**Product:** tethered camera robot for surveying large trunk sewers

**Who needs it and why**
- Sewer survey contractors with their own crews and a small repair workshop. Walking a live trunk sewer is dangerous, and small pipe robots film from too low.
- About 10 robots a year.

**Job**
- Round sewers of 1,800 to 2,900 mm bore, with the camera on the pipe's axis.
- Height may be preset for each sewer; the operator trims it by at least 200 mm while driving.
- View ahead, and squarely at the wall all round.
- Drive at 15 m/min against 300 N of tether drag.
- Cross steps and stones of 30 mm, in water up to 250 mm deep at the invert.

**Must fit**
- The crews' reel: 300 V DC, 750 W, earth and coax in a 14 mm tether with aramid strength fibres.
- Their instrument cartridges: laser profiler and spot lamp, each 42 mm across and 70 mm long; gas sensor, 28 by 70 mm.
- A further 2 kg of instruments.
- A 600 mm manhole opening, in pieces if need be. Two people join them below without opening a sealed housing.

**Limits**
- 100 kg at most, without tether.
- A dead or wedged robot is hauled out by its tether with up to 5,000 N.
- IP68 for everything electrical. Raw sewage, grit, rags, hydrogen sulphide.
- Crews ventilate and test for gas before power goes on.

**Maker**
- A small machine builder with general machining, sheet-metal, welding and assembly, and outside suppliers for castings, mouldings, forgings, extrusions, printed parts, gears, electronics and surface treatment.

**Design reasoning**

**What a round bore asks for**

The smallest bore puts its axis 900 mm above the invert, the largest 1,450 mm. Wheels set wide ride up the wall. With an 820 mm track in 1,800 mm, the wall slopes 29° under the tyres, and their treads stand 111 mm above the invert. Tyres of 185 x 100 mm with 36 mm shoulders roll on that slope without digging in an edge.

I size at the 100 kg limit: 490 N a side. The other cases are 300 N of tether drag and the 5,000 N haul.

**Eight wheels, two drive units**

Tracks would grip well, but grit and rags get between belt and rollers. Two wheels a side, 629 mm apart, would leave 444 mm open between the tyres, with only 37 mm under the case to clear a step's edge there. Four a side at 209.55 mm leave gaps of 25 mm.

Each side is one sealed unit with one motor. A motor in every wheel would mean eight motors and leads in the water, and a wheel could use only its own torque when the others spin. One motor can send everything to the wheel that grips.

The motor gives 7.5 N m at 95 rpm. A 15:45 bevel pair makes that 22.5 N m at 32 rpm, of which I count on 20. At 92.5 mm radius two sides push 432 N. The need is 300 N plus about 50 N of rolling drag. Speed is 18 m/min. At the 38 N m peak, the 19-tooth sprocket, 28.9 mm in radius, pulls its 06B chain with 1,310 N; the chain breaks at 8,900 N. Turning on the spot on dry concrete takes about 124 N m of scrubbing (0.6 x 981 N x 0.21 m); the two sides give 177 N m at the full track. At the narrowest, 524 mm, they give 113 N m and need some of their peak.

**Legs that set the height**

Fixed outriggers would bring the camera to the axis only up to about 2,190 mm bore. Hinged legs of 225 mm, swung 70° down, raise the body by 211 mm and narrow the track to 524 mm. A second hinge keeps the wheels upright. Crews set both by hand to notches every 10°, so no motor or seal sits there.

On a flat floor, 490 N acts 300 mm from the hip: 147 N m. Two M10 bolts at 40 N m clamp with about 20 kN each, at 29 mm radius. With 0.15 friction on one face each they hold 174 N m. In the level stance the slot's end also stops the leg. The arms are 15 x 30 mm stainless plate and see about 31 MPa beside the pivot, where each bends under 69 N m.

**A lift that folds low**

With the lift down, body lid and head plate are 188 mm apart. A single-stage column with 256 mm of travel can't fold into that. One scissor with 420 mm links, working from 20° to 72°, does.

Its worst load is at the bottom. For 20 kg on top, including the 2 kg of extra instruments, the screw pulls 196 N x cot 20° = 540 N; it is rated for 1,200 N. A Tr16 x 4 screw holds the head with the power off. It draws the crosshead in line with its pins, so the sliders aren't twisted.

**Seeing the wall**

The camera ball stands 228 mm ahead of the robot's middle, clear of the lamps. It tilts 120° each way and rolls endlessly through a slip ring. Both axes use the same 0.4 N m gear motor. Gears of 20:56 give 1.1 N m in roll, a 16:28 belt 0.7 N m in tilt. An imbalance of 1 kg at 20 mm needs 0.2 N m, and the seals add some.

The profiler and spot lamp sit in tubes at the side, the gas sensor in its own tube. Ten M6 holes on a 25 mm pitch take further instruments.

**Keeping sewage out**

Each axle has a lip seal facing the water, a grease chamber and two O-rings, all on a hardened sleeve that can be replaced. Body, drive units, lift motor and camera are filled with nitrogen.

At ten a year, the tub and motor boxes are milled from 6061 block. Castings would need patterns and still need every sealing face machined, and pores could leak the gas. The 16 mm rims hold an M5 thread outside a 4 mm seal groove. Lids, links and brackets start as laser-cut plate, nose plates, lamp shields and the head's bent sheets are 5052, and welded frames are 304. Shafts are turned stainless. Motors, chains, bearings, seals, sprockets, bevel gears and connectors are bought.

**Hauling out a dead robot**

There is no brake, so the wheels turn when towed. A resistor in each unit burns what the motors feed back.

The tether's aramid is wedged on a cone, and a hinged, swivelling frame passes the pull to the body. Each pivot takes 2,500 N, 4.4 mm from its horn: 11 N m. On an M10 thread's core that would be about 205 MPa. I sink the 12 mm shoulder 4 mm into the horn, and at the horn's face it sees 65 MPa. Seen from the side, the 6 x 30 mm tow bars are weakest at the rear skid bolt, 41 mm off the line of pull: 2,500 x 41 / 900 = 114 MPa in bending, plus 17 MPa in tension.

**Power and cables**

Converters in the body make 48 V for the drives and 24 V for the rest. Drives at peak (384 W), lift at peak (84 W) and about 75 W of lamps and electronics need some 600 W with converter losses. Drive units, head, gas probe and lift unplug outside the tub, and no plug fits another kind's socket. Head cables hang in loops for the lift's travel.

**Putting it together**

Axles go into their seal carriers, and these into the chain cases. Motor box, gearing and chains follow, then covers and wheels. The body is equipped and closed, the scissor is built on the bench and screwed on, then the head. Legs and drive units are pinned on next, with shims taking up the play of the welded legs, and the tow frame comes last. Drive fuses change from outside. The control board can be reached only with lift and head off.

**Check against the brief**

- *Camera on the axis:* met from 1,800 mm (axis at 900 mm, lens at its lowest 864 mm above the invert) to about 2,500 mm (lens at its highest 1,250 mm). Missed above that; at 2,900 mm it stays 200 mm low. Those bores need a 250 mm frame under the head and longer head cables. Stability on the narrow stance is to be tested.
- *Trim while driving:* met, 256 mm against 200 mm.
- *View:* ahead, met. All round, missed: I estimate that the chassis hides up to about 60° of the lower wall. Question to the buyer: is a slanting view of that part enough? Low on the right, the instrument hoods end only 4 mm behind the line of sight and show in a wide picture; the buyer is asked about that too, and if it disturbs, they must be shortened.
- *Speed and drag:* met on motor rating, with 18 m/min for the 15 asked and 432 N for 350 N. Grip is to be tested, since 300 N needs a friction of 0.38 at 80 kg.
- *Steps and stones:* 37 mm under the cases; climbing is to be tested.
- *Water:* with the wheels on the wall, the body's floor is at least 330 mm above the invert. The drive units stand in the water, and their seals are to be tested.
- *Reel supply:* about 600 W of 750 W, which leaves 150 W for losses in the tether. That is met if its loop has at most 24 ohms (150 W / (2.5 A)²), to be measured on the crews' reel.
- *Cartridges and 2 kg:* lifting is met, 540 N of the screw's 1,200 N. The tubes are bored 42 and 28 mm, the cartridges' own sizes, so these must be measured and the bores given play before release. Further instruments plug into a capped socket beside their holes, on a third lead from the left cable splitter. All 19 pins of its trunk are taken, so the lead shares the camera's supply and data pair. A short in it would trip the trunk's one 24 V fuse and stop the camera, so the socket's block must get a current limiter and a data repeater; that a fault in the lead then can't stop the camera is still to be shown.
- *Manhole:* met in four pieces. The largest, the body, is about 310 x 415 mm end-on, 520 mm across the corners, for the 600 mm opening. Four hip pins, four clamp bolts and two plugs free the drive units with their legs. With its head on, the body is about 640 mm tall, so the head must come off too: fourteen screws and three plugs. No sealed housing is opened; whether two people can join the pieces below, with drive units of about 28 kg each, is to be tried.
- *Mass:* 80 kg is the working figure. Drive units and legs alone make about 56 kg, so the robot may come nearer 90 kg; to be weighed.
- *5,000 N haul:* to be tested in line, missed at an angle. I expect the open tow frame to bear it only within about 7° of straight, and 1,500 N at 20°. It must be braced sideways, clear of the cable that bows out between its bars when it stands upright, and bars, pivots and horns worked out for 5,000 N at the swivel's full 30°.
- *IP68:* to be tested at 1 bar. The gas probe must breathe, so its sintered disc has a solid rim and, over its outer face, an oil-repellent PTFE membrane that passes gas. Pores of 0.2 µm hold back clean water up to 4 x 0.072 N/m x 0.34 / 0.2 µm = 490 kPa, or 4.9 bar; the 0.34 stands for the angle at which water meets PTFE. Soap and grease lower that, so the membrane is to be tested in sewage too.
- *Grit, rags, hydrogen sulphide:* not shown. The lift's screw and bronze nut run open to all three; their wear and corrosion, and rags round the axles, must be tested before release.

Other compromises: without a brake, the robot can roll on a slope. About 50 N of rolling drag hold 100 kg up to a 5% fall (50 / 981 N), and trunk sewers seldom fall by more than 1%; for steeper ground, wheel chocks must come with it. They serve only where a crew stands, so how it parks farther in must still be worked out. The head passes the guards with 3 mm of gap, a shear point, so nobody holds a guard with the power on. The guards must end at least 100 mm below the lowered head and its rails, the hand gap of ISO 13854. As they also keep the head's spare cable out of the scissor and carry the body's slings, that cable must be tied up on the head and the body must get other slinging points, above its centre of gravity. Nitrogen filling is no explosion certificate; the crews' gas test remains essential.

**Before release**

The model below doesn't have six of these changes yet: the frame and longer cables for the largest bores, the braced tow frame, the lower guards with the tied-up cable and the slinging points that go with them, the instrument socket's current limiter and data repeater, the play in the cartridge tubes, and the wheel chocks. All six hold up its release, and so do the tests with grit, rags and hydrogen sulphide, a way to park beyond the crew's reach, the proof that a fault in the instrument lead can't stop the camera and the buyer's answer on the view.

design.py (build123d, millimetres) builds the pieces and their assembly, and ends with product, the parts list, where each made piece names the folder of its shop programs. Part 1 of 6:

FILE: design.py
"""Eight-wheeled camera crawler for trunk sewers of 1,800 to 2,900 mm. X is forward, Y left, Z up."""
import math

from build123d import *


X, Y, Z = Vector(1, 0, 0), Vector(0, 1, 0), Vector(0, 0, 1)
SIDES = (-1, 1)  # right, left
ABOVE = (Align.CENTER, Align.CENTER, Align.MIN)
BELOW = (Align.CENTER, Align.CENTER, Align.MAX)

# ---------------------------------------------------------------- fits and standard sizes
LEAD_IN = 0.5  # chamfer on bores, spigots and shaft ends
SEAL_LEAD_L, SEAL_LEAD_ANGLE = 2.5, 15  # ISO 3601-2 lead-in for the axles' O-rings
RUN = 0.04  # off a shaft that runs or slides in
PRESS = 0.03  # on a shaft that is pressed in
K6 = 0.01  # on a bearing journal, or off a bore that grips the outer ring
BACKLASH = 0.08  # off each gear's teeth
END_PLAY, WELD_PLAY = 0.25, 0.4  # at each flanged bush: of the lift, of the welded tow frame
PITCH = {2.5: 0.45, 3: 0.5, 4: 0.7, 5: 0.8, 6: 1, 8: 1.25, 10: 1.5}  # ISO 261 coarse
FINE = 1.5  # pitch of cable ports (EN 60423) and screwed caps
CLEAR = {2.5: 2.9, 3: 3.4, 4: 4.5, 5: 5.5, 6: 6.6, 8: 9, 10: 11}  # ISO 273
CAP_HEAD = {2.5: (4.5, 2), 3: (5.5, 2.5), 4: (7, 3), 5: (8.5, 4), 6: (10, 5), 8: (13, 6)}  # ISO 4762: head, key
HEXAGON = {5: (8, 3.5), 6: (10, 4), 8: (13, 5.3), 10: (16, 6.4)}  # ISO 4017: flats, head height
BEARINGS = {6004: (20, 42, 12), 6804: (20, 32, 7), 6001: (12, 28, 8), 6801: (12, 21, 5), 6200: (10, 30, 9)}  # ISO 15
KEY, KEY_SUNK, KEY_PROUD = 6, 3.5, 2.8  # DIN 6885: width, depth in the shaft, depth in the hub
CORD, CORD_GROOVE_W, CORD_GROOVE_H = 3, 4, 2.3  # lid seals
RING_GROOVE_W, RING_GROOVE_H = 2.6, 1.5  # for O-rings of 2 mm cord
SPIGOT_D = 53  # every spigot that carries an O-ring 50 x 2
WALL, SCREW_INSET, CORD_INSET, POCKET_R, LID_T = 16, 6.5, 12.5, 11, 6  # rims and lids of the sealed housings
PANEL_DEPTH, BOX_PANEL_DEPTH = 9, 11  # sunk panels in their sides
GASKET, GASKET_FITTED = 1, 0.8
BUSH_FLANGE = WASHER_T = 1
BUSH_PLAY = 0.1  # on a plastic bush's bore, which closes as it is pressed in and as it soaks
SEAL_W = 7  # of every lip seal
LOCK_NUT_T = 4
BOARD_T = 1.6

# ---------------------------------------------------------------- wheels
CHAIN_PITCH, CHAIN_ROLLER, TEETH = 9.525, 6.35, 19  # ISO 606 06B-1
WHEEL_PITCH = 22 * CHAIN_PITCH
TRACK = 820
TYRE_D, TYRE_W, SHOULDER_R, TREAD_DEPTH, TREAD_BLOCKS, TREAD_GAP = 185, 100, 36, 5, 18, 7
RIM_D, TYRE_BORE, BEAD_W, BEAD_SQUEEZE = 90, 87, 84, 3  # the tyre is stretched on, and its squeezed beads carry the drive
RING_D, RING_BORE, RING_T, RING_PCD, RING_SCREWS = 106, 68, 6, 80, 4
WEB_FROM, WEB_TO = 8, 32  # the rim's web, outboard of the tyre's middle
DRAIN_D, DRAIN_PCD, DRAINS = 17, 49, 6
AXLE_D, COLLAR_D, SPACER_D, WHEEL_WASHER_T = 20, 25, 23.5, 4
SEAL_SLEEVE_D, WHEEL_NIP = 25, 1  # the axle ends so far short of the web's face

# ---------------------------------------------------------------- drive unit: from the middle of the chain case's joint face, y outboard
CASE_Y, CASE_R, CASE_W, CASE_DEPTH, CASE_WAIST_R, CASE_FLANGE = 300, 55, 55, 44, 44, 15
AXLES_X = [(k - 1.5) * WHEEL_PITCH for k in range(4)]
WHEEL_Y = TRACK / 2 - CASE_Y
COVER_BOSS_D, COVER_BOSS_H, COVER_SCREW_ROWS = 52, 17, 8
DOWEL_HOLE, DOWEL_FLOAT = 4.1, 2  # one dowel fixes the cover; the other lies in a slot so much longer, and only keeps it from turning
COVER_RELIEF = 0.5  # off the cover's edge, which passes under the motor box
CARRIER_SPIGOT, CARRIER_D, CARRIER_FLANGE, CARRIER_PCD = 8, 76, 8, 65
CARRIER_NOSE_D, CARRIER_L, CARRIER_RINGS_Z, GREASE_Z = 46, 37, (9.5, 16), 25
SEAL_SLEEVE_Y = CASE_W - CARRIER_SPIGOT + BEARINGS[6004][2]
SEAL_SLEEVE_L, SLEEVE_RING_Y = WHEEL_Y + WEB_FROM - SEAL_SLEEVE_Y, WHEEL_Y + 2
SPROCKET_L, SPROCKET_T, SPROCKET_HUB = 18, 5.3, 38
SPROCKET_R = CHAIN_PITCH / 2 / math.sin(math.pi / TEETH)
THRUST_RING_L, LAY_SPACER_L, AXLE_SPACER_D = 2, 4, 31
CHAIN_Y = [THRUST_RING_L + k * SPROCKET_L - SPROCKET_T / 2 for k in (1, 2)]  # middle chain, end chains
COLLAR_Y = THRUST_RING_L + 2 * SPROCKET_L
SPROCKET_KEY_Y, WHEEL_KEY_Y = THRUST_RING_L + SPROCKET_L, WHEEL_Y + (WEB_FROM + WEB_TO) / 2
LAY_Z = math.sqrt((15.5 * CHAIN_PITCH) ** 2 - (WHEEL_PITCH / 2) ** 2)
CHAIN_BACK = 4.13  # from a chain's pins to the edge of its plates
TENSIONER_W, TENSIONER_H, TENSIONER_T, TENSIONER_R, TENSIONER_TOP = 48, 28, 33, 60, -2.5  # as set for new chains of 64 and 74 pitches
TENSIONER_SCREWS, TENSIONER_SCREW_H, TENSIONER_WASHER_T, JACK_NUT_T = 24, 18, 1.2, 3
IDLER_X, IDLER_Z, IDLER_TEETH, IDLER_HUB = 57.5, 85, 15, 34  # wraps the chain 122 degrees round the drive sprocket
IDLER_R = CHAIN_PITCH / 2 / math.sin(math.pi / IDLER_TEETH)
IDLER_EAR_X, IDLER_EAR_Y = (42, 71), (-16, 6)  # on the gear block; it brings the pin's seat close to the chain
IDLER_THREAD, IDLER_THREAD_L, IDLER_COLLAR_D, IDLER_COLLAR_T, IDLER_FLATS = 12, 15, 25, 5, 22
IDLER_SEAT = CHAIN_Y[0] - BEARINGS[6200][2] / 2 - IDLER_EAR_Y[1]  # from the ear to the bearing, which lies under the chain
WINDOW_W, REAR_WINDOW_X = 18, (-121, -71)  # ways for the middle chain
CASE_WINDOW_X, BOX_WINDOW_X = (52, 110), (32, 110)  # the case's leaves a full wall round the cover screw beside it; the box's also takes the idler
JOINT_SEAL = (350, 26)  # O-ring round the chain ways and the box screws
BOX_L, BOX_IN, BOX_OUT, BOX_H, BOX_FLOOR, BOX_PAD = 420, -90, 45, 86, 5, 13
BOX_W, BOX_MID = BOX_OUT - BOX_IN, (BOX_IN + BOX_OUT) / 2
LID_PITCH = 80
BOX_PORT_Y, BOX_PORT_Z, PURGE_Y, PURGE_Z = -10, 50, -52, 68
BULKHEAD_X, BULKHEAD_Y, BULKHEAD_T, ROOM_FLOOR = -40, 4, 4, 10  # it parts the drive board's room from gears and chain
LEAD_THROUGH, LEAD_THROUGH_Y, LEADS = (24, 10), -49, {"supply": (7, 4), "phases": (0, 4), "halls": (-7, 3)}  # offset and diameter of each lead
LUG_X, LUG_W, LUG_T, LUG_SCREW_Z, LUG_EYE_Z, LUG_EYE_D, ANODE_D, ANODE_T = 50, 22, 4, 75, 104, 10, 30, 4
BEVEL_MODULE, BEVEL_TEETH, BEVEL_FACE = 1.5, (15, 45), 10
MOTOR_X, MOTOR_Y, MOTOR_PCD, MOTOR_PILOT, MOTOR_L = 62, -43, 42, 32, 126
PINION_BACK, PINION_PIN, CROWN_FRONT, CROWN_BACK = 58, 50, 12, 30  # from the cones' apex
BLOCK_REAR, BLOCK_IN, BLOCK_H, CHEEK_T, MOTOR_PLATE_T, BLOCK_CORNER_R = -28, -72, 62, 11, 25, 6.5
LEAD_GUARD_T, LEAD_GUARD_R, LEAD_GUARD_REAR, FENCE_Y, FENCE_H = 1, 1.5, -32, -38, 10  # with the lid it makes a duct past the bevel gears
LEAD_GUARD_PATH = [(BLOCK_IN, LEAD_GUARD_T / 2), (FENCE_Y, LEAD_GUARD_T / 2), (FENCE_Y, FENCE_H)]
MOTOR_D, MOTOR_WAIST, STRAP_X, STRAP_W, STRAP_T = 52, 0.47, 140, 3.6, 1.1  # a cable tie holds the leads on the motor's body
PINION_BEARING = MOTOR_X - MOTOR_PLATE_T
LAY_BEARINGS_Y = (-70, -9)
LAY_KEYS_Y = (MOTOR_Y + (CROWN_FRONT + CROWN_BACK) / 2, THRUST_RING_L + SPROCKET_L / 2)
DRIVE_BOARD, DRIVE_BOARD_HOLES, DRIVE_BOARD_X, DRIVE_BOARD_Y = (116, 60), (100, 46), -132, -36
RESISTOR, RESISTOR_X = (26, 46, 14), -58
DRIVE_PLUGS = {"supply": (-14, 23), "phases": (30, 23), "halls": (30, -23), "dump": (-30, -23)}  # on the drive board
FENDER_T, FENDER_W, FENDER_H, FENDER_Z, FENDER_SCREW_Z, NOSE_L, HEEL_L = 4, 125, 29, 6, 21, 190, 100
TAIL_T, TAIL_TIP = 6, (-408, 98)

# ---------------------------------------------------------------- legs
HIP_Y, HIP_Z, LEG_L, LEG_SWING = 110, 258, 225, 70
LEG_PLATE, ARM_H, HORN_W, ARM_CHAMFER = 15, 30, 24, 1.5
HIP_T, SHIM_T, CLAMP_WASHER_T = 20, 1, 4  # hip plates and camber brackets
LEG_STEP = LEG_PLATE / 2 + SHIM_T + HIP_T / 2
CLAMP_R, QUADRANT_W, TICK_ANGLE, TICK_DEPTH = 29, 29, 10, 1.5  # arc slots for the clamp bolts, and the notches that a leg is set by
BRACKETS_X = (-1.5 * LID_PITCH, 2.5 * LID_PITCH)  # rear, front
ARMS_X = [x + end * LEG_STEP for x, end in zip(BRACKETS_X, SIDES)]
HIPS_X = [x + end * LEG_STEP for x, end in zip(ARMS_X, SIDES)]
RUNG_T, RUNG_INNER, RUNG_OUTER = 6, 26, 152  # from the hip axis
RUNG_L = ARMS_X[1] - ARMS_X[0] - LEG_PLATE
HIP_LOBE_R, CRADLE_H, FOOT_H, HOOK_T, HOOK_SCREW_Z = 18, 35, 12, 12, 60
PIN_D, PIN_GRIP = 12, BUSH_FLANGE + LEG_PLATE + SHIM_T + HIP_T + 1

# ---------------------------------------------------------------- body: heights from its underside
BODY_Z, BODY_REAR, BODY_FRONT, BODY_W, TUB_H, TUB_FLOOR = 265, -215, 270, 170, 101, 10
BODY_L, BODY_MID = BODY_FRONT - BODY_REAR, (BODY_FRONT + BODY_REAR) / 2
BODY_SCREWS_X = [-200 + 65 * k for k in range(8)]
SIDE_PORT_X, DRIVE_PORT_Z, HEAD_PORT_Z, TETHER_PORT_Z, LIFT_PORT_Z = -181, 47, 75, 60, 70
PROBE_PORT_X, FUSE_X, FUSE_Z, FUSE_DEPTH = -155, -31, 49, 26
BODY_ANODE_Z, EARTH_Z, EARTH_PILLAR_H, EARTH_PILLAR_STUD = 24, 45, 10, 8  # on the rear wall
FLOOR_PANELS_X, FLOOR_PANEL_DEPTH = ((-115, -29), (12, 136)), 5  # sunk in the underside between the rows of screws
POSTS_X, GUARD_TUBE, GUARD_WALL, GUARD_PAD, POST_FOOT, POST_L = (-105, 131), 20, 2, 3, 20, 292
POST_Y = BODY_W / 2 + GUARD_PAD + GUARD_TUBE / 2
POST_HOLES = [15 + 35 * k for k in range(8)]  # from the post's foot; the first two take its bolts
POST_SLEEVE_D = 10  # welded in wherever a bolt clamps the tube
GUARD_PLATE_Z, GUARD_PLATE_H, GUARD_PLATE_T = 172, 50, 3  # from the post's foot
GUARD_NOTCH = (20, 17)  # for the outer links at the foot of their travel
HOOP_D, HOOP_W, HOOP_REACH, HOOP_R, HOOP_Z, HOOP_SUNK = 10, 152, 140, 15, 50, 20
CONVERTER, CONVERTER_HOLES, CONVERTER_X, CONVERTER_Y = (117, 56, 13), (107, 50), -72, 29  # full brick
FILTER, FILTER_X, MODEM, MODEM_X = (32, 84, 24), -152, (52, 100, 24), 216
INCLINOMETER, INCLINOMETER_X, EAR_T, EAR_INSET = (24, 56, 14), 172, 3, 4
CONTROL_BOARD, CONTROL_HOLES, CONTROL_X, STANDOFF_H = (156, 116), (146, 106), 74, 10
CONTROL_PLUGS = {"supply": (-58, -50), "right head": (-30, -50), "drive bus": (0, -50), "lift": (40, -50), "left head": (-42, 50),
                 "rear limit": (10, 50), "front limit": (40, 50), "modem": (71, 22), "inclinometer": (71, -8), "probe": (71, -30)}

# ---------------------------------------------------------------- scissor lift
LINK_L, LINK_W, LINK_T, LIFT_X = 420, 25, 10, 200
LIFT_ANGLE, LIFT_LOW, LIFT_HIGH = 46, 20, 72  # of the links
RAIL_Y, RAIL_W, RAIL_H, RAIL_REAR, RAIL_FRONT = 65, 20, 28, -236, 218
TRACK_H, TRACK_DEPTH, TRACK_PLAY, SLIDER_L = 14, 9, 0.2, 30
PACKER = 16  # square bar under each lower rail; it brings the pivots up to the screw's axis
LIFT_Z = BODY_Z + TUB_H + LID_T + PACKER + RAIL_H / 2
SPAN, SPAN_LOW, SPAN_HIGH = [LINK_L * math.cos(math.radians(a)) for a in (LIFT_ANGLE, LIFT_LOW, LIFT_HIGH)]
RISE = LINK_L * math.sin(math.radians(LIFT_ANGLE))
OUTER_Y = RAIL_Y - BUSH_FLANGE - END_PLAY - LINK_T  # inner faces of the links
INNER_Y = OUTER_Y - BUSH_FLANGE - END_PLAY - LINK_T
TIE_D, LINK_BORE, JOURNAL_D = 16, 12, 10
SCREW_D, SCREW_LEAD = 16, 4  # ISO 2904 Tr16 x 4, in the plane of the lower pivots
CROSSHEAD_T, CROSSHEAD_H, CROSSHEAD_PIN_Y, NUT_D, NUT_FLANGE_D, NUT_FLANGE_T, NUT_PCD = 20, 16, 38, 24, 42, 8, 33
BAR_X, BAR_T = -234, 15
BRIDGE_X, BRIDGE_L, BRIDGE_W, BRIDGE_H, WING_T = 89, 64, 64, 59, 18
THRUST_X, LIFT_MOTOR_X, LIFT_MOTOR_L, LIFT_MOTOR_PCD = 19, 38, 100, 35  # from the bridge's rear face
CAN_D, CAN_BORE, CAN_L, PILOT_LAMP = 55, 47, 98, (43, 12)
PILOT_LAMP_H = 7  # a low lens, for the inner link comes down beside it
CAN_SPIGOT, CAN_SUNK, CAN_VALVE_Y = 8, 9, 18
CAN_AT = BRIDGE_L - CAN_SUNK
LIMIT_Y, LIMIT_L, LIMIT_GAP = 37.5, 40, 1.2

# ---------------------------------------------------------------- head: heights from the top of the head plate
HEAD_T, HEAD_REAR = 6, -232
HEAD_Z = LIFT_Z + RISE + RAIL_H / 2 + HEAD_T
GRID_X, GRID_PITCH = 180, 25  # M6 holes for further instruments
SHEET_T, SHEET_R = 3, 4
RISER_L, RISER_W, RISER_H, RISER_FOOT_Y, RISER_SCREW_Y = 300, 110, 95, 77, 70
RISER_PATH = [(s * y, z) for s in SIDES for y, z in [(RISER_FOOT_Y, SHEET_T / 2), ((RISER_W - SHEET_T) / 2, SHEET_T / 2), ((RISER_W - SHEET_T) / 2, RISER_H - SHEET_T / 2)][::-s]]
SHELF_Z, SHELF_FROM, SHELF_TO, SHELF_IN, SHELF_LEFT, SHELF_RIGHT = 167, -35, 150, 70, 126, -173  # short enough for the tumbler
SHELF_PATH = [(SHELF_RIGHT, SHELF_Z - SHEET_T / 2), (-SHELF_IN, SHELF_Z - SHEET_T / 2), (-SHELF_IN, RISER_H + SHEET_T / 2),
              (SHELF_IN, RISER_H + SHEET_T / 2), (SHELF_IN, SHELF_Z - SHEET_T / 2), (SHELF_LEFT, SHELF_Z - SHEET_T / 2)]
LAMP_X, LAMP_Y, LAMP_D, LAMP_FOOT, LAMP_THREAD, LAMP_TOP, GLOBE_TOP, LAMP_BOARD_D = 92, 99, 60, 12, 48, 33, 66, 43
SHIELD_PATH = [(-LAMP_D / 2, SHEET_T / 2), (42, SHEET_T / 2), (42, 40)]  # it guards the base and ends level with the LEDs
SIDE_X, SIDE_Y, SIDE_Z, SIDE_CLAMPS_X, SIDE_CLAMP_T, CLAMP_WALL, CLAMP_WAIST, CLAMP_SLIT, PINCH_OFF = -8, -144, (127, 10), (6, 141), 12, 5, 34, 8, 12
SIDE_CAN = dict(d=55, length=184, thread=52, bore=42, cap_d=64, cap_l=64)
PROBE_CAN = dict(d=40, length=140, thread=38, bore=28, cap_d=45, cap_l=26)
CAP_THREAD_L, WINDOW_T, WINDOW_FLOAT, MODULE_L, END_WALL = 16, 4, 0.3, 70, 10
PROBE_X, PROBE_Z, STAND_X, STAND_T = -225, 47, -186, 24
LINER_D = 49  # rubber round the top tube, which the roll cover alone locates
SPLITTER, SPLITTER_X, SPLITTER_Y, SPLITTER_HOLES = (64, 24, 20), -192, 50, 44
SOCKET_CAP_D, SOCKET_CAP_H, INSTRUMENT_SOCKET_X, INSTRUMENT_SOCKET_Y = 15, 14, 184, 70  # beside the M6 holes

# ---------------------------------------------------------------- camera
CAMERA_X, CAMERA_Z, TILT_RANGE = 228, 187, 120  # ahead of lamps and riser, so that it sees the wall all round
ROLL_TEETH = (20, 56)  # module 1
ROLL_DROP = sum(ROLL_TEETH) / 2  # the roll motor and its tube lie so far under the roll axis
HOUSING_X, HOUSING_L, HOUSING_R, HOUSING_FOOT_W, GEAR_ROOM = 76, 57, 39, 56, 17
HOUSING_FOOT = CAMERA_Z - RISER_H - SHEET_T
ROLL_BEARINGS = (GEAR_ROOM, 33)  # from the housing's rear face
ROLL_GEAR_AT, ROLL_GEAR_W, PINION_HUB = 3, 6, 7
ROLL_COVER_T, TUBE_MOUTH, TUBE_SOCKET, TUBE_SPIGOT_D, ROLL_MOTOR_WALL = 32, 10, 12, 43, 4
TUBE_GROOVE_D, TUBE_SCREW_L = 42, 12  # two set screws stand in this groove and hold the tube against the nitrogen
TOP_TUBE_D, TOP_TUBE_BORE, TOP_TUBE_L, ROLL_SHAFT_BORE = 45, 36, 286, 14
SLIP_RING_D, SLIP_RING_L, SLIP_RING_SUNK, SLIP_ROTOR_D, SLIP_ROTOR_L = 12.5, 33, 5, 5, 8
ROTOR_SLEEVE_D, ROTOR_SLEEVE_L, SLEEVE_LAND, LEAD_BORE = 8, 6, (29, 39), 10.5
VENT_W, VENT_R = 2, 5  # a groove along the sleeve's land lets the nitrogen on into fork and ball
HOME_D, HOME_L, MAGNET_D, MAGNET_T = 6, 6, 4, 2  # Hall switches that find upright and straight ahead
ROLL_HOME, ROLL_HOME_SUNK, TILT_STOP_R, TILT_STOP_W, TILT_STOP_DEPTH = (14, -14), 4, 19, 4, 3.5
SERVO_D, SERVO_L, SERVO_PCD, SERVO_PILOT, SERVO_SHAFT = 22, 65, 17, 12, 14
FORK_BACK, FORK_W, FORK_H, FORK_GAP, FORK_THROAT, FORK_POCKET_W, FORK_POCKET_Y = 87, 110, 46, 70.3, 48, 30, 44
FLANGE_D, FLANGE_T, FLANGE_PCD, FLANGE_PILOT = 44, 4, 36, 16
BELT_PITCH, PULLEY_TEETH, BELT_CENTRES, BELT_Y, BELT_W, BELT_T, TILT_MOTOR_Y = 3, (16, 28), 64.7, -50.5, 6, 1.3, -41  # belt 3M GT x 198
ECCENTRIC_AT, ECCENTRIC_D, ECCENTRIC_L, ECCENTRIC_THROW = (-34, 8.2), 10, 9.8, 1.5
BALL_R, BALL_FLAT, BALL_FRONT, BALL_BACK, BALL_BORE, BALL_FLOOR = 46, 34, 30, -42, 48, -28
BEZEL_D, BEZEL_T, BEZEL_PCD, LENS_GLASS_D, TRUNNION_D, TRUNNION_BORE, TRUNNION_Y = 68, 7, 61.5, 55, 12, 6, 25
TRUNNION_KNURL, TRUNNION_GROOVE, TRUNNION_GROOVE_D = (4.5, 8.5), (1.2, 3.2), 9.6  # from its inner end
RING_LIGHT_BORE, RING_LIGHT_T = 30, 8

# ---------------------------------------------------------------- tow arm: from its pivot
TOW_X, TOW_Z, TOW_SWING, SWIVEL_SWING, SWIVEL_POSE = -280, 250, 90, 30, 20
TOW_HORN_T, TOW_HORN_W, TOW_HORN_BOLTS_Z, APRON_T, APRON_Z = 20, 26, (48, 72), 4, 95
TOW_T, TOW_BAR_H, TOW_NOSE_H, TOW_KNEE, TOW_DROP, TOW_BAR_END, TOW_STRUT_X = 6, 30, 40, -50, -56, -233, -250
TOW_Y = BODY_W / 2 + WELD_PLAY + BUSH_FLANGE + TOW_T / 2
NOSE_X, SWIVEL_X = -328, -363
NOSE_PATH = [(x, s * y) for s in SIDES for x, y in [(TOW_BAR_END, TOW_Y), (NOSE_X + 60, TOW_Y), (NOSE_X, TOW_Y - 44)][::-s]]
NOSE_R, TOW_STRUT = 9, (10, 20)
TOW_ROD_D, TOW_ROD_Z = 14, TOW_DROP + 13  # the rod holds the knees square under a side pull, its welds clear of the skid bolts
TOW_BOSS_R, HORN_NOSE_R, HORN_HEEL_R, SWIVEL_STOP_R = 20, 14, 12, 24
TOE_ANGLE, TOE_L, TOE_RAISED_L = 25, 62, 36  # each bar runs on past its pivot; its toe meets one stop so far out at rest, the other when the arm stands upright
NOSE_WINDOW, NOSE_LINING = (56, 30), 2  # the tether's plug passes, and the jumper swings clear in it
SWIVEL_LUG_W = 120  # the lugs span the nose's bends, and lead the pull past its window into the slants
SKID_T, SKID_DROP, SKID_SCREWS = 4, 16, ((-60, -54), (-90, -60))
EARTH_FLAT, EARTH_STUDS_Y = 2, (62, 20)
SHOULDER_L, SHOULDER_THREAD, SHOULDER_THREAD_L, SHOULDER_SUNK = 8, 10, 12, 4  # pivot and stop screws; in the horns their shoulders are sunk and take the bending
FITTING_D, FITTING_NOSE, FITTING_L, FITTING_THREAD, GRIP_D, GRIP_L, SLEEVE_L = 45, 18, 40, 30, 36, 55, 98
TETHER_D, JUMPER_D = 14, 11


# ================================================================ places
def frame(at, z, x=None):
    """A place at a point, its z axis the way that a screw's head or a hole's mouth looks."""
    return Location(Plane(origin=at, z_dir=z, x_dir=x or (Y if abs(z.X) > 0.9 else X)))


def along(places, *heights):
    return [place * Pos(0, 0, h) for place in places for h in heights]


def within(parents, places):
    return [parent * place for parent in parents for place in places]


def flipped(places):
    return [place * Rot(180, 0, 0) for place in places]


def back_to_back(place, z):
    """Two lip seals with grease between: one keeps the water out, the other the nitrogen in."""
    return flipped(along([place], z)) + along([place], z)


def polar(r, degrees):
    return r * math.cos(math.radians(degrees)), r * math.sin(math.radians(degrees))


def bolt_circle(pcd, count, z=0, start=45):
    return [Pos(*polar(pcd / 2, start + 360 * k / count), z) for k in range(count)]


def corners(size, z=0):
    return [Pos(i * size[0] / 2, j * size[1] / 2, z) for i in SIDES for j in SIDES]


def ears(size, z=0):
    return [Pos(0, s * (size[1] / 2 - EAR_INSET), z) for s in SIDES]


# Drive unit. The right one is the left one turned about.
UNITS = [Rot(0, 0, turn) * Pos(0, CASE_Y, TYRE_D / 2) for turn in (180, 0)]
AXLES = [frame((x, 0, 0), Y, Z) for x in AXLES_X]
LAYSHAFT = frame((0, 0, LAY_Z), Y, -Z)
DRIVE_MOTOR = frame((MOTOR_X, MOTOR_Y, LAY_Z), -X, Y)
MOTOR_HOLES = bolt_circle(MOTOR_PCD, 2, start=90)
BOX = Pos(0, 0, CASE_R)
COVER_ROWS_X = [AXLES_X[0] + k * 3 * WHEEL_PITCH / (COVER_SCREW_ROWS - 1) for k in range(COVER_SCREW_ROWS)]
COVER_HOLES = [frame((x, 0, s * (CASE_R - SCREW_INSET)), -Y) for s in SIDES for x in COVER_ROWS_X]
COVER_HOLES += [frame((s * (AXLES_X[3] + CASE_R - SCREW_INSET), 0, 0), -Y) for s in SIDES]
COVER_DOWELS = [frame((s * 270, 0, SCREW_INSET - CASE_R), -Y) for s in SIDES]
CARRIER_HOLES = bolt_circle(CARRIER_PCD, 4)
GREASE_HOLES = [frame((s * CARRIER_NOSE_D / 2, 0, GREASE_Z), X * s) for s in SIDES]
RING_HOLES = bolt_circle(RING_PCD, RING_SCREWS)
TENSIONERS = [frame((k * WHEEL_PITCH, CASE_DEPTH, TENSIONER_TOP - TENSIONER_H), -Y) for k in (-1, 0, 1)]
TENSIONER_HOLES = [Pos(s * TENSIONER_SCREWS / 2, TENSIONER_SCREW_H, 0) for s in SIDES]
JACK_HOLE = frame((0, 0, CASE_DEPTH - sum(CHAIN_Y) / 2), -Y)
IDLER = frame((IDLER_X, IDLER_EAR_Y[1], IDLER_Z), Y)
BOX_HOLES = [Pos(x, CHAIN_Y[0], 0) for x in (-158, -20, 20, 158)]
LID_HOLES = [Pos((k - 2.5) * LID_PITCH, y, 0) for y in (BOX_IN + SCREW_INSET, BOX_OUT - SCREW_INSET) for k in range(6)]
BOX_PORTS, PURGE_PORTS = [[frame((s * BOX_L / 2, y, z), X * s) for s in SIDES] for y, z in ((BOX_PORT_Y, BOX_PORT_Z), (PURGE_Y, PURGE_Z))]
FENDER_HOLES = [frame((0, s * 46, FENDER_SCREW_Z), X) for s in SIDES]
FENDERS = [Pos(s * BOX_L / 2, BOX_MID, FENDER_Z) * Rot(0, 0, 90 - 90 * s) for s in SIDES]
LEAD_GUARD_HOLES, OUTER_BLOCK_HOLES = [[Pos(x, y, 0) for x in (-22, 34)] for y in (BLOCK_IN + CHEEK_T / 2, -CHEEK_T / 2)]
BLOCK_HOLES = LEAD_GUARD_HOLES + OUTER_BLOCK_HOLES
MOTOR_TIE = frame((STRAP_X, MOTOR_Y, LAY_Z), X)
DRIVE_BOARD_AT, RESISTOR_AT = [Pos(x, DRIVE_BOARD_Y, ROOM_FLOOR) for x in (DRIVE_BOARD_X, RESISTOR_X)]
LEAD_THROUGH_AT = frame((BULKHEAD_X, LEAD_THROUGH_Y, BOX_H - LEAD_THROUGH[1] / 2), X)
LUG_HOLES = [frame((s * LUG_X, BOX_OUT, LUG_SCREW_Z), Y, Z) for s in SIDES]
ANODE_HOLES = [frame((s * BRACKETS_X[0], BOX_OUT, HOOK_SCREW_Z), Y) for s in SIDES[::-1]]  # on each side, one hook's hole is spare

# Body.
BODY = Pos(0, 0, BODY_Z)
RIM_Y = BODY_W / 2 - SCREW_INSET
RAIL_HOLES = [Pos(x, s * RIM_Y, 0) for s in SIDES for x in BODY_SCREWS_X[:-1]]
END_HOLES = [Pos(x, s * y, 0) for s in SIDES for x, y in ((BODY_SCREWS_X[-1], RIM_Y), (BODY_FRONT - SCREW_INSET, 27), (BODY_REAR + SCREW_INSET, 27))]
HIP_BOLT_Y = (BODY_W - WALL) / 2
HIP_HOLES = [frame((x, s * HIP_BOLT_Y, 0), -Z) for x in HIPS_X for s in SIDES]
GUARD_HOLES = [frame((x, s * (BODY_W / 2 + GUARD_PAD), POST_FOOT + z), Y * s) for s in SIDES for x in POSTS_X for z in POST_HOLES[:2]]
TOW_HORN_Y = (BODY_W - TOW_HORN_T) / 2
TOW_HORN_HOLES = [frame((BODY_REAR, s * TOW_HORN_Y, z), -X) for s in SIDES for z in TOW_HORN_BOLTS_Z]
DRIVE_PORTS, HEAD_PORTS = [[frame((SIDE_PORT_X, s * BODY_W / 2, z), Y * s, way) for s in SIDES] for z, way in ((DRIVE_PORT_Z, -X), (HEAD_PORT_Z, Z))]
PROBE_PORT = frame((PROBE_PORT_X, -BODY_W / 2, HEAD_PORT_Z), -Y, Z)
FUSE_PORTS = [frame((FUSE_X, s * (BODY_W / 2 - PANEL_DEPTH), FUSE_Z), Y * s) for s in SIDES]
TETHER_PORT = frame((BODY_REAR, 0, TETHER_PORT_Z), -X)
VALVE_PORT = frame((BODY_FRONT, -40, 45), X)
LIFT_PORT = frame((BODY_FRONT, 0, LIFT_PORT_Z), X)
SENSOR_PORTS = [frame((BODY_REAR, LIMIT_Y, TETHER_PORT_Z), -X), frame((BODY_FRONT, LIMIT_Y, LIFT_PORT_Z), X)]
HOOP_HOLES = [frame((BODY_FRONT, s * HOOP_W / 2, HOOP_Z), X) for s in SIDES]
EARTH_STUD, EARTH_PORT = Pos(-178, 20, TUB_FLOOR), frame((BODY_REAR, -LIMIT_Y, EARTH_Z), -X, -Z)  # inside; outside for the tow frame
BODY_ANODE = frame((BODY_REAR, 0, BODY_ANODE_Z), -X)
HOOP_SCREWS = [frame((BODY_FRONT - HOOP_SUNK / 2, s * BODY_W / 2, HOOP_Z), Y * s) for s in SIDES]
CONVERTERS = [Pos(CONVERTER_X, s * CONVERTER_Y, TUB_FLOOR) for s in SIDES]
FILTER_AT, MODEM_AT, INCLINOMETER_AT, CONTROL_AT = [Pos(x, 0, TUB_FLOOR) for x in (FILTER_X, MODEM_X, INCLINOMETER_X, CONTROL_X)]
MODULE_HOLES = [at * ear for at, size in ((FILTER_AT, FILTER), (MODEM_AT, MODEM), (INCLINOMETER_AT, INCLINOMETER)) for ear in ears(size)]
CROSS_HOLES_Z = (-7, 7)  # screws through the rails into the bridge and the rear bar
CAN_SCREWS = [frame((s * BRIDGE_W / 2, 0, BRIDGE_L - CAN_SUNK / 2), X * s) for s in SIDES]
PILOT_PORT, CAN_VALVE_PORT = frame((-BRIDGE_W / 2, PILOT_LAMP[1], PILOT_LAMP[0]), -X), frame((CAN_VALVE_Y, BRIDGE_H / 2, PILOT_LAMP[0]), Y, Z)

# Head.
HEAD = Pos(0, 0, HEAD_Z)
RISER_HOLES = [Pos(x, s * RISER_SCREW_Y, 0) for s in SIDES for x in (-130, -60, 142)]
HOUSING_HOLES = [Pos(HOUSING_X + HOUSING_L / 2, 0, 0) * corner for corner in corners((30, 40))]
SHELF_HOLES = [Pos(-20, s * 20, 0) for s in SIDES]
STAND_HOLES = [Pos(0, s * 18, 0) for s in SIDES]
SIDE_CLAMP_HOLES = [Pos(0, s * 23, 0) for s in SIDES]
SIDE_CLAMPS = [Pos(x, SIDE_Y, SHELF_Z - SHEET_T) for x in SIDE_CLAMPS_X]
SIDE_PINCH = [frame((0, -CLAMP_WAIST / 2, z + s * (SIDE_CAN["d"] / 2 + PINCH_OFF) - SHELF_Z + SHEET_T), -Y) for z, s in zip(SIDE_Z, SIDES)]
STAND_PINCH = [frame((0, -LINER_D / 2 - CLAMP_WALL, z + s * (LINER_D + PINCH_OFF) / 2), -Y) for z, s in zip((CAMERA_Z - ROLL_DROP, PROBE_Z), SIDES)]
LAMPS = [Pos(LAMP_X, s * LAMP_Y, SHELF_Z) for s in SIDES]
LAMP_HOLES = bolt_circle(40, 2, start=0)
LAMP_BOARD_HOLES = bolt_circle(33, 2, start=90)
SPLITTERS = [Pos(SPLITTER_X, s * SPLITTER_Y, 0) for s in SIDES]
INSTRUMENT_SOCKET = Pos(INSTRUMENT_SOCKET_X, INSTRUMENT_SOCKET_Y, 0)

# Camera. In the roll housing's own frame z is forward and y is up.
HOUSING = frame((HOUSING_X, 0, HEAD_Z + CAMERA_Z), X)
ROLL_COVER = HOUSING * Pos(0, 0, -GASKET_FITTED)
TUBE_SHOULDER = Pos(0, -ROLL_DROP, TUBE_MOUTH - ROLL_COVER_T)
ROLL_MOTOR = TUBE_SHOULDER * Pos(0, 0, TUBE_SOCKET)
TUBE_SCREWS = [TUBE_SHOULDER * frame((s * TUBE_GROOVE_D / 2, 0, -TUBE_MOUTH / 2), X * s) for s in SIDES]  # at their tips
ROLL_COVER_HOLES = [Pos(s * x, y, 0) for s in SIDES for x, y in ((24.5, 24.5), (29, -24), (22, -66))]
ROLL_DOWELS = [Pos(s * 26, -45, 0) for s in SIDES]
ROLL_VALVE_PORT = frame((0, 19, -ROLL_COVER_T), -Z)
SERVO_HOLES = bolt_circle(SERVO_PCD, 2, start=0)
FORK = Pos(CAMERA_X, 0, HEAD_Z + CAMERA_Z)
FORK_REAR = frame((-FORK_BACK, 0, 0), -X)
CHEEKS = [frame((0, s * FORK_W / 2, 0), Y * s) for s in SIDES]
TRUNNIONS = [frame((0, 0, 0), Y * s) for s in SIDES]
CHEEK_HOLES = [Pos(x, s * y, 0) for s in SIDES for x, y in ((-80, 17), (-33, 18.8), (13.3, 13.3))]
TILT_MOTOR = frame((-BELT_CENTRES, TILT_MOTOR_Y, 0), -Y)
TILT_STOP, TILT_HOME = [frame((-TILT_STOP_R, s * FORK_POCKET_Y, 0), Y * s) for s in SIDES]
ECCENTRIC_HOLE = TRUNNIONS[0] * Pos(*ECCENTRIC_AT, FORK_POCKET_Y) * Pos(-ECCENTRIC_THROW, 0, 0)
TILT_MAGNET = frame((BALL_FLAT, 0, -TILT_STOP_R), X)
BALL = FORK * frame((0, 0, 0), X)
BLOCK_CAMERA_HOLES = bolt_circle(18, 2, start=0)

# Tow arm.
TOW = Pos(TOW_X, 0, TOW_Z)
TOW_STOPS = [Vector(run, s * (TOW_BAR_H + PIN_D) / 2).rotate(Axis.Z, TOE_ANGLE - swing) for run, s, swing in ((TOE_L, 1, 0), (TOE_RAISED_L, -1, TOW_SWING))]  # x forward, y up
FITTING = TOW * frame((SWIVEL_X, 0, TOW_DROP), Vector(*polar(1, 180 - SWIVEL_POSE)), Z)
FITTING_FLAT = TOW_NOSE_H / 2 - BUSH_FLANGE - WELD_PLAY
FITTING_FLATS = [frame((s * FITTING_FLAT, 0, 0), X * s) for s in SIDES]
SWIVEL_STOPS = within([Pos(0, 0, SWIVEL_STOP_R)], FITTING_FLATS)
FITTING_STUD = frame((0, FITTING_D / 2 - EARTH_FLAT, SWIVEL_STOP_R), Y, -X)
STRUT = TOW * frame((TOW_STRUT_X, 0, TOW_DROP + TOW_STRUT[1] / 2), Y)
STRUT_STUDS = [frame((0, -TOW_STRUT[1] / 2, y), -Y, way) for y, way in zip(EARTH_STUDS_Y, (Z, -X))]


# ================================================================ sketches and features
def outline(points, plane=Plane.XY):
    """A closed outline; a third number chamfers its corner."""
    run = []
    for before, corner, after in zip(points[-1:] + points, points, points[1:] + points[:1]):
        here = Vector(*corner[:2])
        run += [here + (Vector(*other[:2]) - here).normalized() * corner[2] for other in (before, after)] if len(corner) > 2 else [here]
    if sum(a.cross(b).Z for a, b in zip(run, run[1:] + run[:1])) < 0:
        run.reverse()
    with BuildSketch(plane) as sketch:
        Polygon(*run, align=None)
    return sketch.sketch


def half_section(points):
    """Radius and height of each corner of a turned piece."""
    return outline(points, Plane.XZ)


def ring_groove(d, z):
    """Corners of an O-ring's groove in a spigot, in rising order."""
    low, high = z - RING_GROOVE_W / 2, z + RING_GROOVE_W / 2
    return [(d / 2 - RUN / 2, low), (d / 2 - RING_GROOVE_H, low), (d / 2 - RING_GROOVE_H, high), (d / 2 - RUN / 2, high)]


def rounded(length, width, radius, plane=Plane.XY, at=(0, 0)):
    with BuildSketch(plane) as sketch:
        with Locations(at):
            if 2 * radius < width:
                RectangleRounded(length, width, radius)
            else:
                SlotOverall(length, width)
    return sketch.sketch


def panel(xs, ys, z, radius=POCKET_R):
    """A level pocket's outline between two x and two y."""
    return rounded(xs[1] - xs[0], ys[1] - ys[0], radius, Plane.XY.offset(z), (sum(xs) / 2, sum(ys) / 2))


def groove(length, width, radius, across, plane, at=(0, 0)):
    """A seal's groove about the middle line of that length, width and corner radius."""
    outer, inner = [rounded(length + s * across, width + s * across, radius + s * across / 2, plane, at) for s in (1, -1)]
    return outer - inner


def strip(path, thickness, radius, plane):
    """The edge of a bent sheet, from the corners of its middle line and the inside radius."""
    points = [Vector(*p) for p in path]
    normals = [Z.cross((b - a).normalized()) for a, b in zip(points, points[1:])]
    mitres = [(m + n) / (1 + m.dot(n)) * thickness / 2 for m, n in zip(normals[:1] + normals, normals + normals[-1:])]
    with BuildSketch(plane) as sketch:
        Polygon(*[p - m for p, m in zip(points, mitres)], *[p + m for p, m in zip(points, mitres)][::-1], align=None)
        for point, mitre, m, n in zip(points[1:], mitres[1:], normals, normals[1:]):
            inward = mitre * math.copysign(1, m.cross(n).Z)
            fillet(sketch.vertices().sort_by_distance(point + inward)[0], radius)
            fillet(sketch.vertices().sort_by_distance(point - inward)[0], radius + thickness)
    return sketch.sketch


def arc_slot(radius, width, start, sweep_angle, at=(0, 0)):
    with BuildSketch() as sketch:
        with BuildLine(mode=Mode.PRIVATE):
            arc = CenterArc(at, radius, start, sweep_angle)
        SlotArc(arc.edge(), width)
    return sketch.sketch


def straights(wheels, grow=0):
    """The runs between wheels (x, y, radius), which are listed anticlockwise; one that presses from outside has a negative radius."""
    runs = []
    for (x0, y0, r0), (x1, y1, r1) in zip(wheels, wheels[1:] + wheels[:1]):
        way = Vector(x1 - x0, y1 - y0)
        out = way.normalized().rotate(Axis.Z, -math.degrees(math.acos((r0 - r1) / way.length)))
        runs.append((Vector(x0, y0) + out * (r0 + grow), Vector(x1, y1) + out * (r1 + grow)))
    return runs


def loop(wheels, grow):
    runs = straights(wheels, grow)
    with BuildSketch() as sketch:
        with BuildLine():
            for (start, end), (following, _) in zip(runs, runs[1:] + runs[:1]):
                Line(start, end)
                TangentArc(end, following, tangent=end - start)
        make_face()
    return sketch.sketch


def flank(module, teeth, backlash, steps=5):
    """Radius and half angle of an involute tooth of 20 degrees, from root to tip."""
    pitch_r = module * teeth / 2
    base, root = pitch_r * math.cos(math.radians(20)), pitch_r - 1.25 * module
    involute = lambda r: math.tan(math.acos(min(base / r, 1))) - math.acos(min(base / r, 1))
    radii = [root + 2.25 * module * k / steps for k in range(steps + 1)]
    return [(r, math.degrees((math.pi * module / 2 - backlash) / (2 * pitch_r) + involute(pitch_r) - involute(r))) for r in radii]


def spur_outline(teeth):
    side = flank(1, teeth, BACKLASH)
    with BuildSketch() as sketch:
        with BuildLine():
            for turn in (360 * k / teeth for k in range(teeth)):
                rising, falling = [[polar(r, turn + s * half) for r, half in side] for s in SIDES]
                Spline(*rising)
                RadiusArc(rising[-1], falling[-1], -side[-1][0])
                Spline(*falling)
                RadiusArc(falling[0], polar(side[0][0], turn + 360 / teeth - side[0][1]), -side[0][0])
        make_face()
    return sketch.sketch


def drill(places, d, depth):
    with Locations(*places):
        Cylinder(d / 2, depth, align=BELOW, mode=Mode.SUBTRACT)


def tap(places, d, depth):
    """Blind threads, with the core hole two pitches deeper."""
    pitch = PITCH.get(d, FINE)
    drill(places, d, depth)
    drill(places, round(d - pitch, 1), depth + 2 * pitch)


def seat(places, d, depth):
    """Bores that take a bearing, bush, pin or spigot, with a lead-in."""
    drill(places, d, depth)
    with Locations(*places):
        Cone(d / 2, d / 2 + LEAD_IN, LEAD_IN, align=BELOW, mode=Mode.SUBTRACT)


def key_place(d, z):
    return frame((d / 2 - KEY_SUNK, 0, z), X, Z)


def keyway(d, z, length):
    extrude(rounded(length, KEY, KEY / 2, Plane(key_place(d, z))), KEY, mode=Mode.SUBTRACT)


def hub_keyway(d):
    Box(d / 2 + KEY_PROUD, KEY, 200, align=(Align.MIN, Align.CENTER, Align.CENTER), mode=Mode.SUBTRACT)


# ================================================================ wheels
def tyre_section(radius):
    with BuildSketch() as sketch:
        Rectangle(radius, TYRE_W, align=(Align.MIN, Align.CENTER))
        fillet(sketch.vertices().group_by(Axis.X)[-1], SHOULDER_R)
    return sketch.sketch


def make_tyre():
    carcass, bead = tyre_section(TYRE_D / 2 - TREAD_DEPTH), BEAD_W / 2 + BEAD_SQUEEZE
    with BuildSketch() as ribs:
        with Locations(*[(TYRE_D / 2, z) for z in (-24, 0, 24)]):
            Rectangle(40, 4)
        add(carcass, mode=Mode.SUBTRACT)
    with BuildPart() as gap:
        with BuildSketch(Plane.XZ):
            with Locations((TYRE_D / 2, TYRE_W / 2)):
                Rectangle(44, TYRE_W)
            add(carcass, mode=Mode.SUBTRACT)
        extrude(amount=TREAD_GAP / 2, both=True)
    with BuildPart() as tyre:
        with BuildSketch(Plane.XZ):
            add(tyre_section(TYRE_D / 2))
            add(ribs.sketch.moved(Pos(1, 0)), mode=Mode.SUBTRACT)
            add(outline([(r, s * z) for s in SIDES for r, z in [(TYRE_BORE / 2, bead), (RING_D / 2 + 0.5, bead), (RING_D / 2 + 3, TYRE_W / 2), (0, TYRE_W / 2)][::s]]), mode=Mode.SUBTRACT)
        revolve(axis=Axis.Z)
        step = 360 / TREAD_BLOCKS  # the two halves of the tread are staggered
        with Locations(*[Rot(0, 0, step * (k + 0.25 + half / 2)) * Rot(180 * half, 0, 0) for k in range(TREAD_BLOCKS) for half in (0, 1)]):
            add(gap.part, mode=Mode.SUBTRACT)
    return tyre.part


def make_rim():
    edge, back = BEAD_W / 2, -BEAD_W / 2 - 4
    with BuildPart() as rim:
        revolve(half_section([(RIM_D / 2 - 3, back, LEAD_IN), (RING_D / 2, back, 1), (RING_D / 2, -edge, 1), (RIM_D / 2, -edge), (RIM_D / 2, edge, 1), (RING_BORE / 2, edge, LEAD_IN),
                              (RING_BORE / 2, WEB_TO), (AXLE_D / 2, WEB_TO), (AXLE_D / 2, WEB_FROM, 0.3), (RIM_D / 2 - 3, WEB_FROM)]), Axis.Z)
        hub_keyway(AXLE_D)
        drill(bolt_circle(DRAIN_PCD, DRAINS, WEB_TO, 30), DRAIN_D, WEB_TO - WEB_FROM)
        tap(along(RING_HOLES, edge), 4, 11.5)
    return rim.part


def make_bead_ring():
    with BuildPart() as ring:
        revolve(half_section([(RING_BORE / 2, 0), (RING_D / 2, 0), (RING_D / 2, RING_T, 1.5), (RING_BORE / 2, RING_T, 1)]), Axis.Z)
        drill(along(RING_HOLES, RING_T), CLEAR[4], RING_T)
        drill(along(RING_HOLES, RING_T), 8, 4)
    return ring.part

def make_axle():
    """The wheel screw clamps rim, seal sleeve and bearing against the collar. Only the bearings' seats are tight."""
    r, free = (AXLE_D + K6) / 2, (AXLE_D - RUN) / 2
    start, end, bearing = -BEARINGS[6004][2], WHEEL_Y + WEB_TO - WHEEL_NIP, CASE_W - CARRIER_SPIGOT
    with BuildPart() as axle:
        revolve(half_section([(0, start), (r, start, 1), (r, COLLAR_Y), (COLLAR_D / 2, COLLAR_Y, 0.3), (COLLAR_D / 2, bearing, 0.3), (r, bearing),
                              (r, SEAL_SLEEVE_Y - 1), (free, SEAL_SLEEVE_Y), *ring_groove(AXLE_D, SLEEVE_RING_Y), (free, end, LEAD_IN), (0, end)]), Axis.Z)
        keyway(AXLE_D, SPROCKET_KEY_Y, 32)
        keyway(AXLE_D, WHEEL_KEY_Y, 20)
        tap([Pos(0, 0, end)], 8, 22)
    return axle.part


def make_seal_sleeve(stock=0):
    """The hardened, plunge-ground track of the axle's three seals, alike at both ends. Its lead-ins are blended and polished; `stock` is left for grinding"""
    bore, r, slope = AXLE_D / 2 - stock, SEAL_SLEEVE_D / 2 + stock, math.tan(math.radians(SEAL_LEAD_ANGLE))
    run, rise = SEAL_LEAD_L + stock / slope, SEAL_LEAD_L * slope + stock
    with BuildPart() as track:
        revolve(half_section([(bore, run), (bore + rise, 0), (r - rise, 0), (r, run), (r, SEAL_SLEEVE_L - run), (r - rise, SEAL_SLEEVE_L),
                              (bore + rise, SEAL_SLEEVE_L), (bore, SEAL_SLEEVE_L - run)]), Axis.Z)
    return track.part


def make_seal_carrier():
    """Bearing seat, two O-rings, a grease chamber and the lip seal, from the case outward. The lip faces the water."""
    track, start, floor, step = SEAL_SLEEVE_D / 2, 0.1 - CARRIER_SPIGOT, BEARINGS[6004][2] - CARRIER_SPIGOT, CARRIER_L - SEAL_W - LEAD_IN
    bore, root, chamber = track + 0.15, track + 2.65, track + 3
    grooves = [corner for z in CARRIER_RINGS_Z[::-1] for corner in ((bore, z + 2), (root, z + 2), (root, z - 2), (bore, z - 2))]
    with BuildPart() as carrier:
        revolve(half_section([(21, start, LEAD_IN), ((SPIGOT_D - RUN) / 2, start, LEAD_IN), *ring_groove(SPIGOT_D, -CARRIER_SPIGOT / 2), ((SPIGOT_D - RUN) / 2, 0),
                              (CARRIER_D / 2, 0, LEAD_IN), (CARRIER_D / 2, CARRIER_FLANGE, LEAD_IN), (CARRIER_NOSE_D / 2, CARRIER_FLANGE), (CARRIER_NOSE_D / 2, CARRIER_L, 1),
                              (17.5, CARRIER_L, LEAD_IN), (17.5, step), (chamber, step), (chamber, GREASE_Z - 4.5), (bore, GREASE_Z - 4.5), *grooves,
                              (bore, floor + 1, LEAD_IN), (18, floor + 1), (18, floor), (21, floor)]), Axis.Z)
        drill(along(CARRIER_HOLES, CARRIER_FLANGE), CLEAR[5], CARRIER_FLANGE)
        drill(GREASE_HOLES, 6, 9)
    return carrier.part


def sleeve(length, d=SPACER_D):
    with BuildPart() as ring:
        revolve(half_section([(AXLE_D / 2 + 0.05, 0), (d / 2, 0), (d / 2, length, 0.3), (AXLE_D / 2 + 0.05, length, 0.3)]), Axis.Z)
    return ring.part


def make_thrust_ring():
    return sleeve(THRUST_RING_L)


def make_axle_spacer():
    """Takes the place of the inner sprocket on the end axles."""
    with BuildPart() as spacer:
        add(sleeve(SPROCKET_L, AXLE_SPACER_D))
        hub_keyway(AXLE_D)
    return spacer.part


def make_layshaft_spacer():
    return sleeve(LAY_SPACER_L)


# ================================================================ drive unit
def case_outline(radius, y=0):
    return rounded(3 * WHEEL_PITCH + 2 * radius, 2 * radius, radius, Plane.XZ.offset(-y))


def chain_ways(z, front):
    with BuildSketch(Plane.XY.offset(z)) as sketch:
        for xs in (REAR_WINDOW_X, front):
            add(panel(xs, [CHAIN_Y[0] + s * WINDOW_W / 2 for s in SIDES], 0, 5.5))
    return sketch.sketch


CASE_SEAL = (3 * WHEEL_PITCH + 2 * (CASE_R - CORD_INSET), 2 * (CASE_R - CORD_INSET), CASE_R - CORD_INSET)
BOX_SEAL = (BOX_L - 2 * CORD_INSET, BOX_W - 2 * CORD_INSET, POCKET_R + WALL - CORD_INSET)
BODY_SEAL = (BODY_L - 2 * CORD_INSET, BODY_W - 2 * CORD_INSET, POCKET_R + WALL - CORD_INSET)


def make_chain_case():
    """Chains and bevel gears are packed with grease for life."""
    with BuildPart() as case:
        extrude(case_outline(CASE_R), -CASE_FLANGE)
        with BuildSketch(Plane.XZ) as waist:
            SlotCenterToCenter(3 * WHEEL_PITCH, 2 * CASE_WAIST_R)
            Rectangle(BOX_L - 40, CASE_R, align=(Align.CENTER, Align.MIN))  # the pad under the motor box
            fillet([v for v in waist.vertices() if abs(v.X) < BOX_L / 2 and abs(v.Y - CASE_WAIST_R) < 0.1], 10.5)
        extrude(amount=-CASE_W)
        extrude(case_outline(CASE_R - WALL), -CASE_DEPTH, mode=Mode.SUBTRACT)
        extrude(groove(*CASE_SEAL, CORD_GROOVE_W, Plane.XZ), -CORD_GROOVE_H, mode=Mode.SUBTRACT)
        seat(along(AXLES, CASE_W), SPIGOT_D, CARRIER_SPIGOT)
        drill(along(AXLES, CASE_W), 37, CASE_W - CASE_DEPTH)  # its lip holds the bearing's outer ring
        tap(within(along(AXLES, CASE_W), CARRIER_HOLES), 5, 7.4)
        tap(COVER_HOLES, 5, 11.4)
        drill(COVER_DOWELS, 4, 9)
        tap(within(TENSIONERS, TENSIONER_HOLES), 5, 7.4)
        extrude(chain_ways(CASE_R, CASE_WINDOW_X), -WALL, mode=Mode.SUBTRACT)
        extrude(groove(*JOINT_SEAL, JOINT_SEAL[1] / 2, RING_GROOVE_W, Plane.XY.offset(CASE_R), (0, CHAIN_Y[0])), -RING_GROOVE_H, mode=Mode.SUBTRACT)
        drill(within([BOX], BOX_HOLES), 8, WALL)
    return case.part


def make_case_cover():
    with BuildPart() as cover:
        extrude(case_outline(CASE_R - COVER_RELIEF), LID_T)
        with Locations(*AXLES):
            Cylinder(COVER_BOSS_D / 2, COVER_BOSS_H, align=BELOW)
        seat(AXLES, BEARINGS[6004][1], BEARINGS[6004][2] + 0.1)
        drill(AXLES, 36, BEARINGS[6004][2] + 1.5)
        drill(along(COVER_HOLES, LID_T), CLEAR[5], LID_T)
        drill(along(COVER_DOWELS[:1], LID_T), DOWEL_HOLE, LID_T)
        extrude(rounded(DOWEL_HOLE + DOWEL_FLOAT, DOWEL_HOLE, DOWEL_HOLE / 2, Plane(COVER_DOWELS[1])), LID_T, mode=Mode.SUBTRACT)
    return cover.part
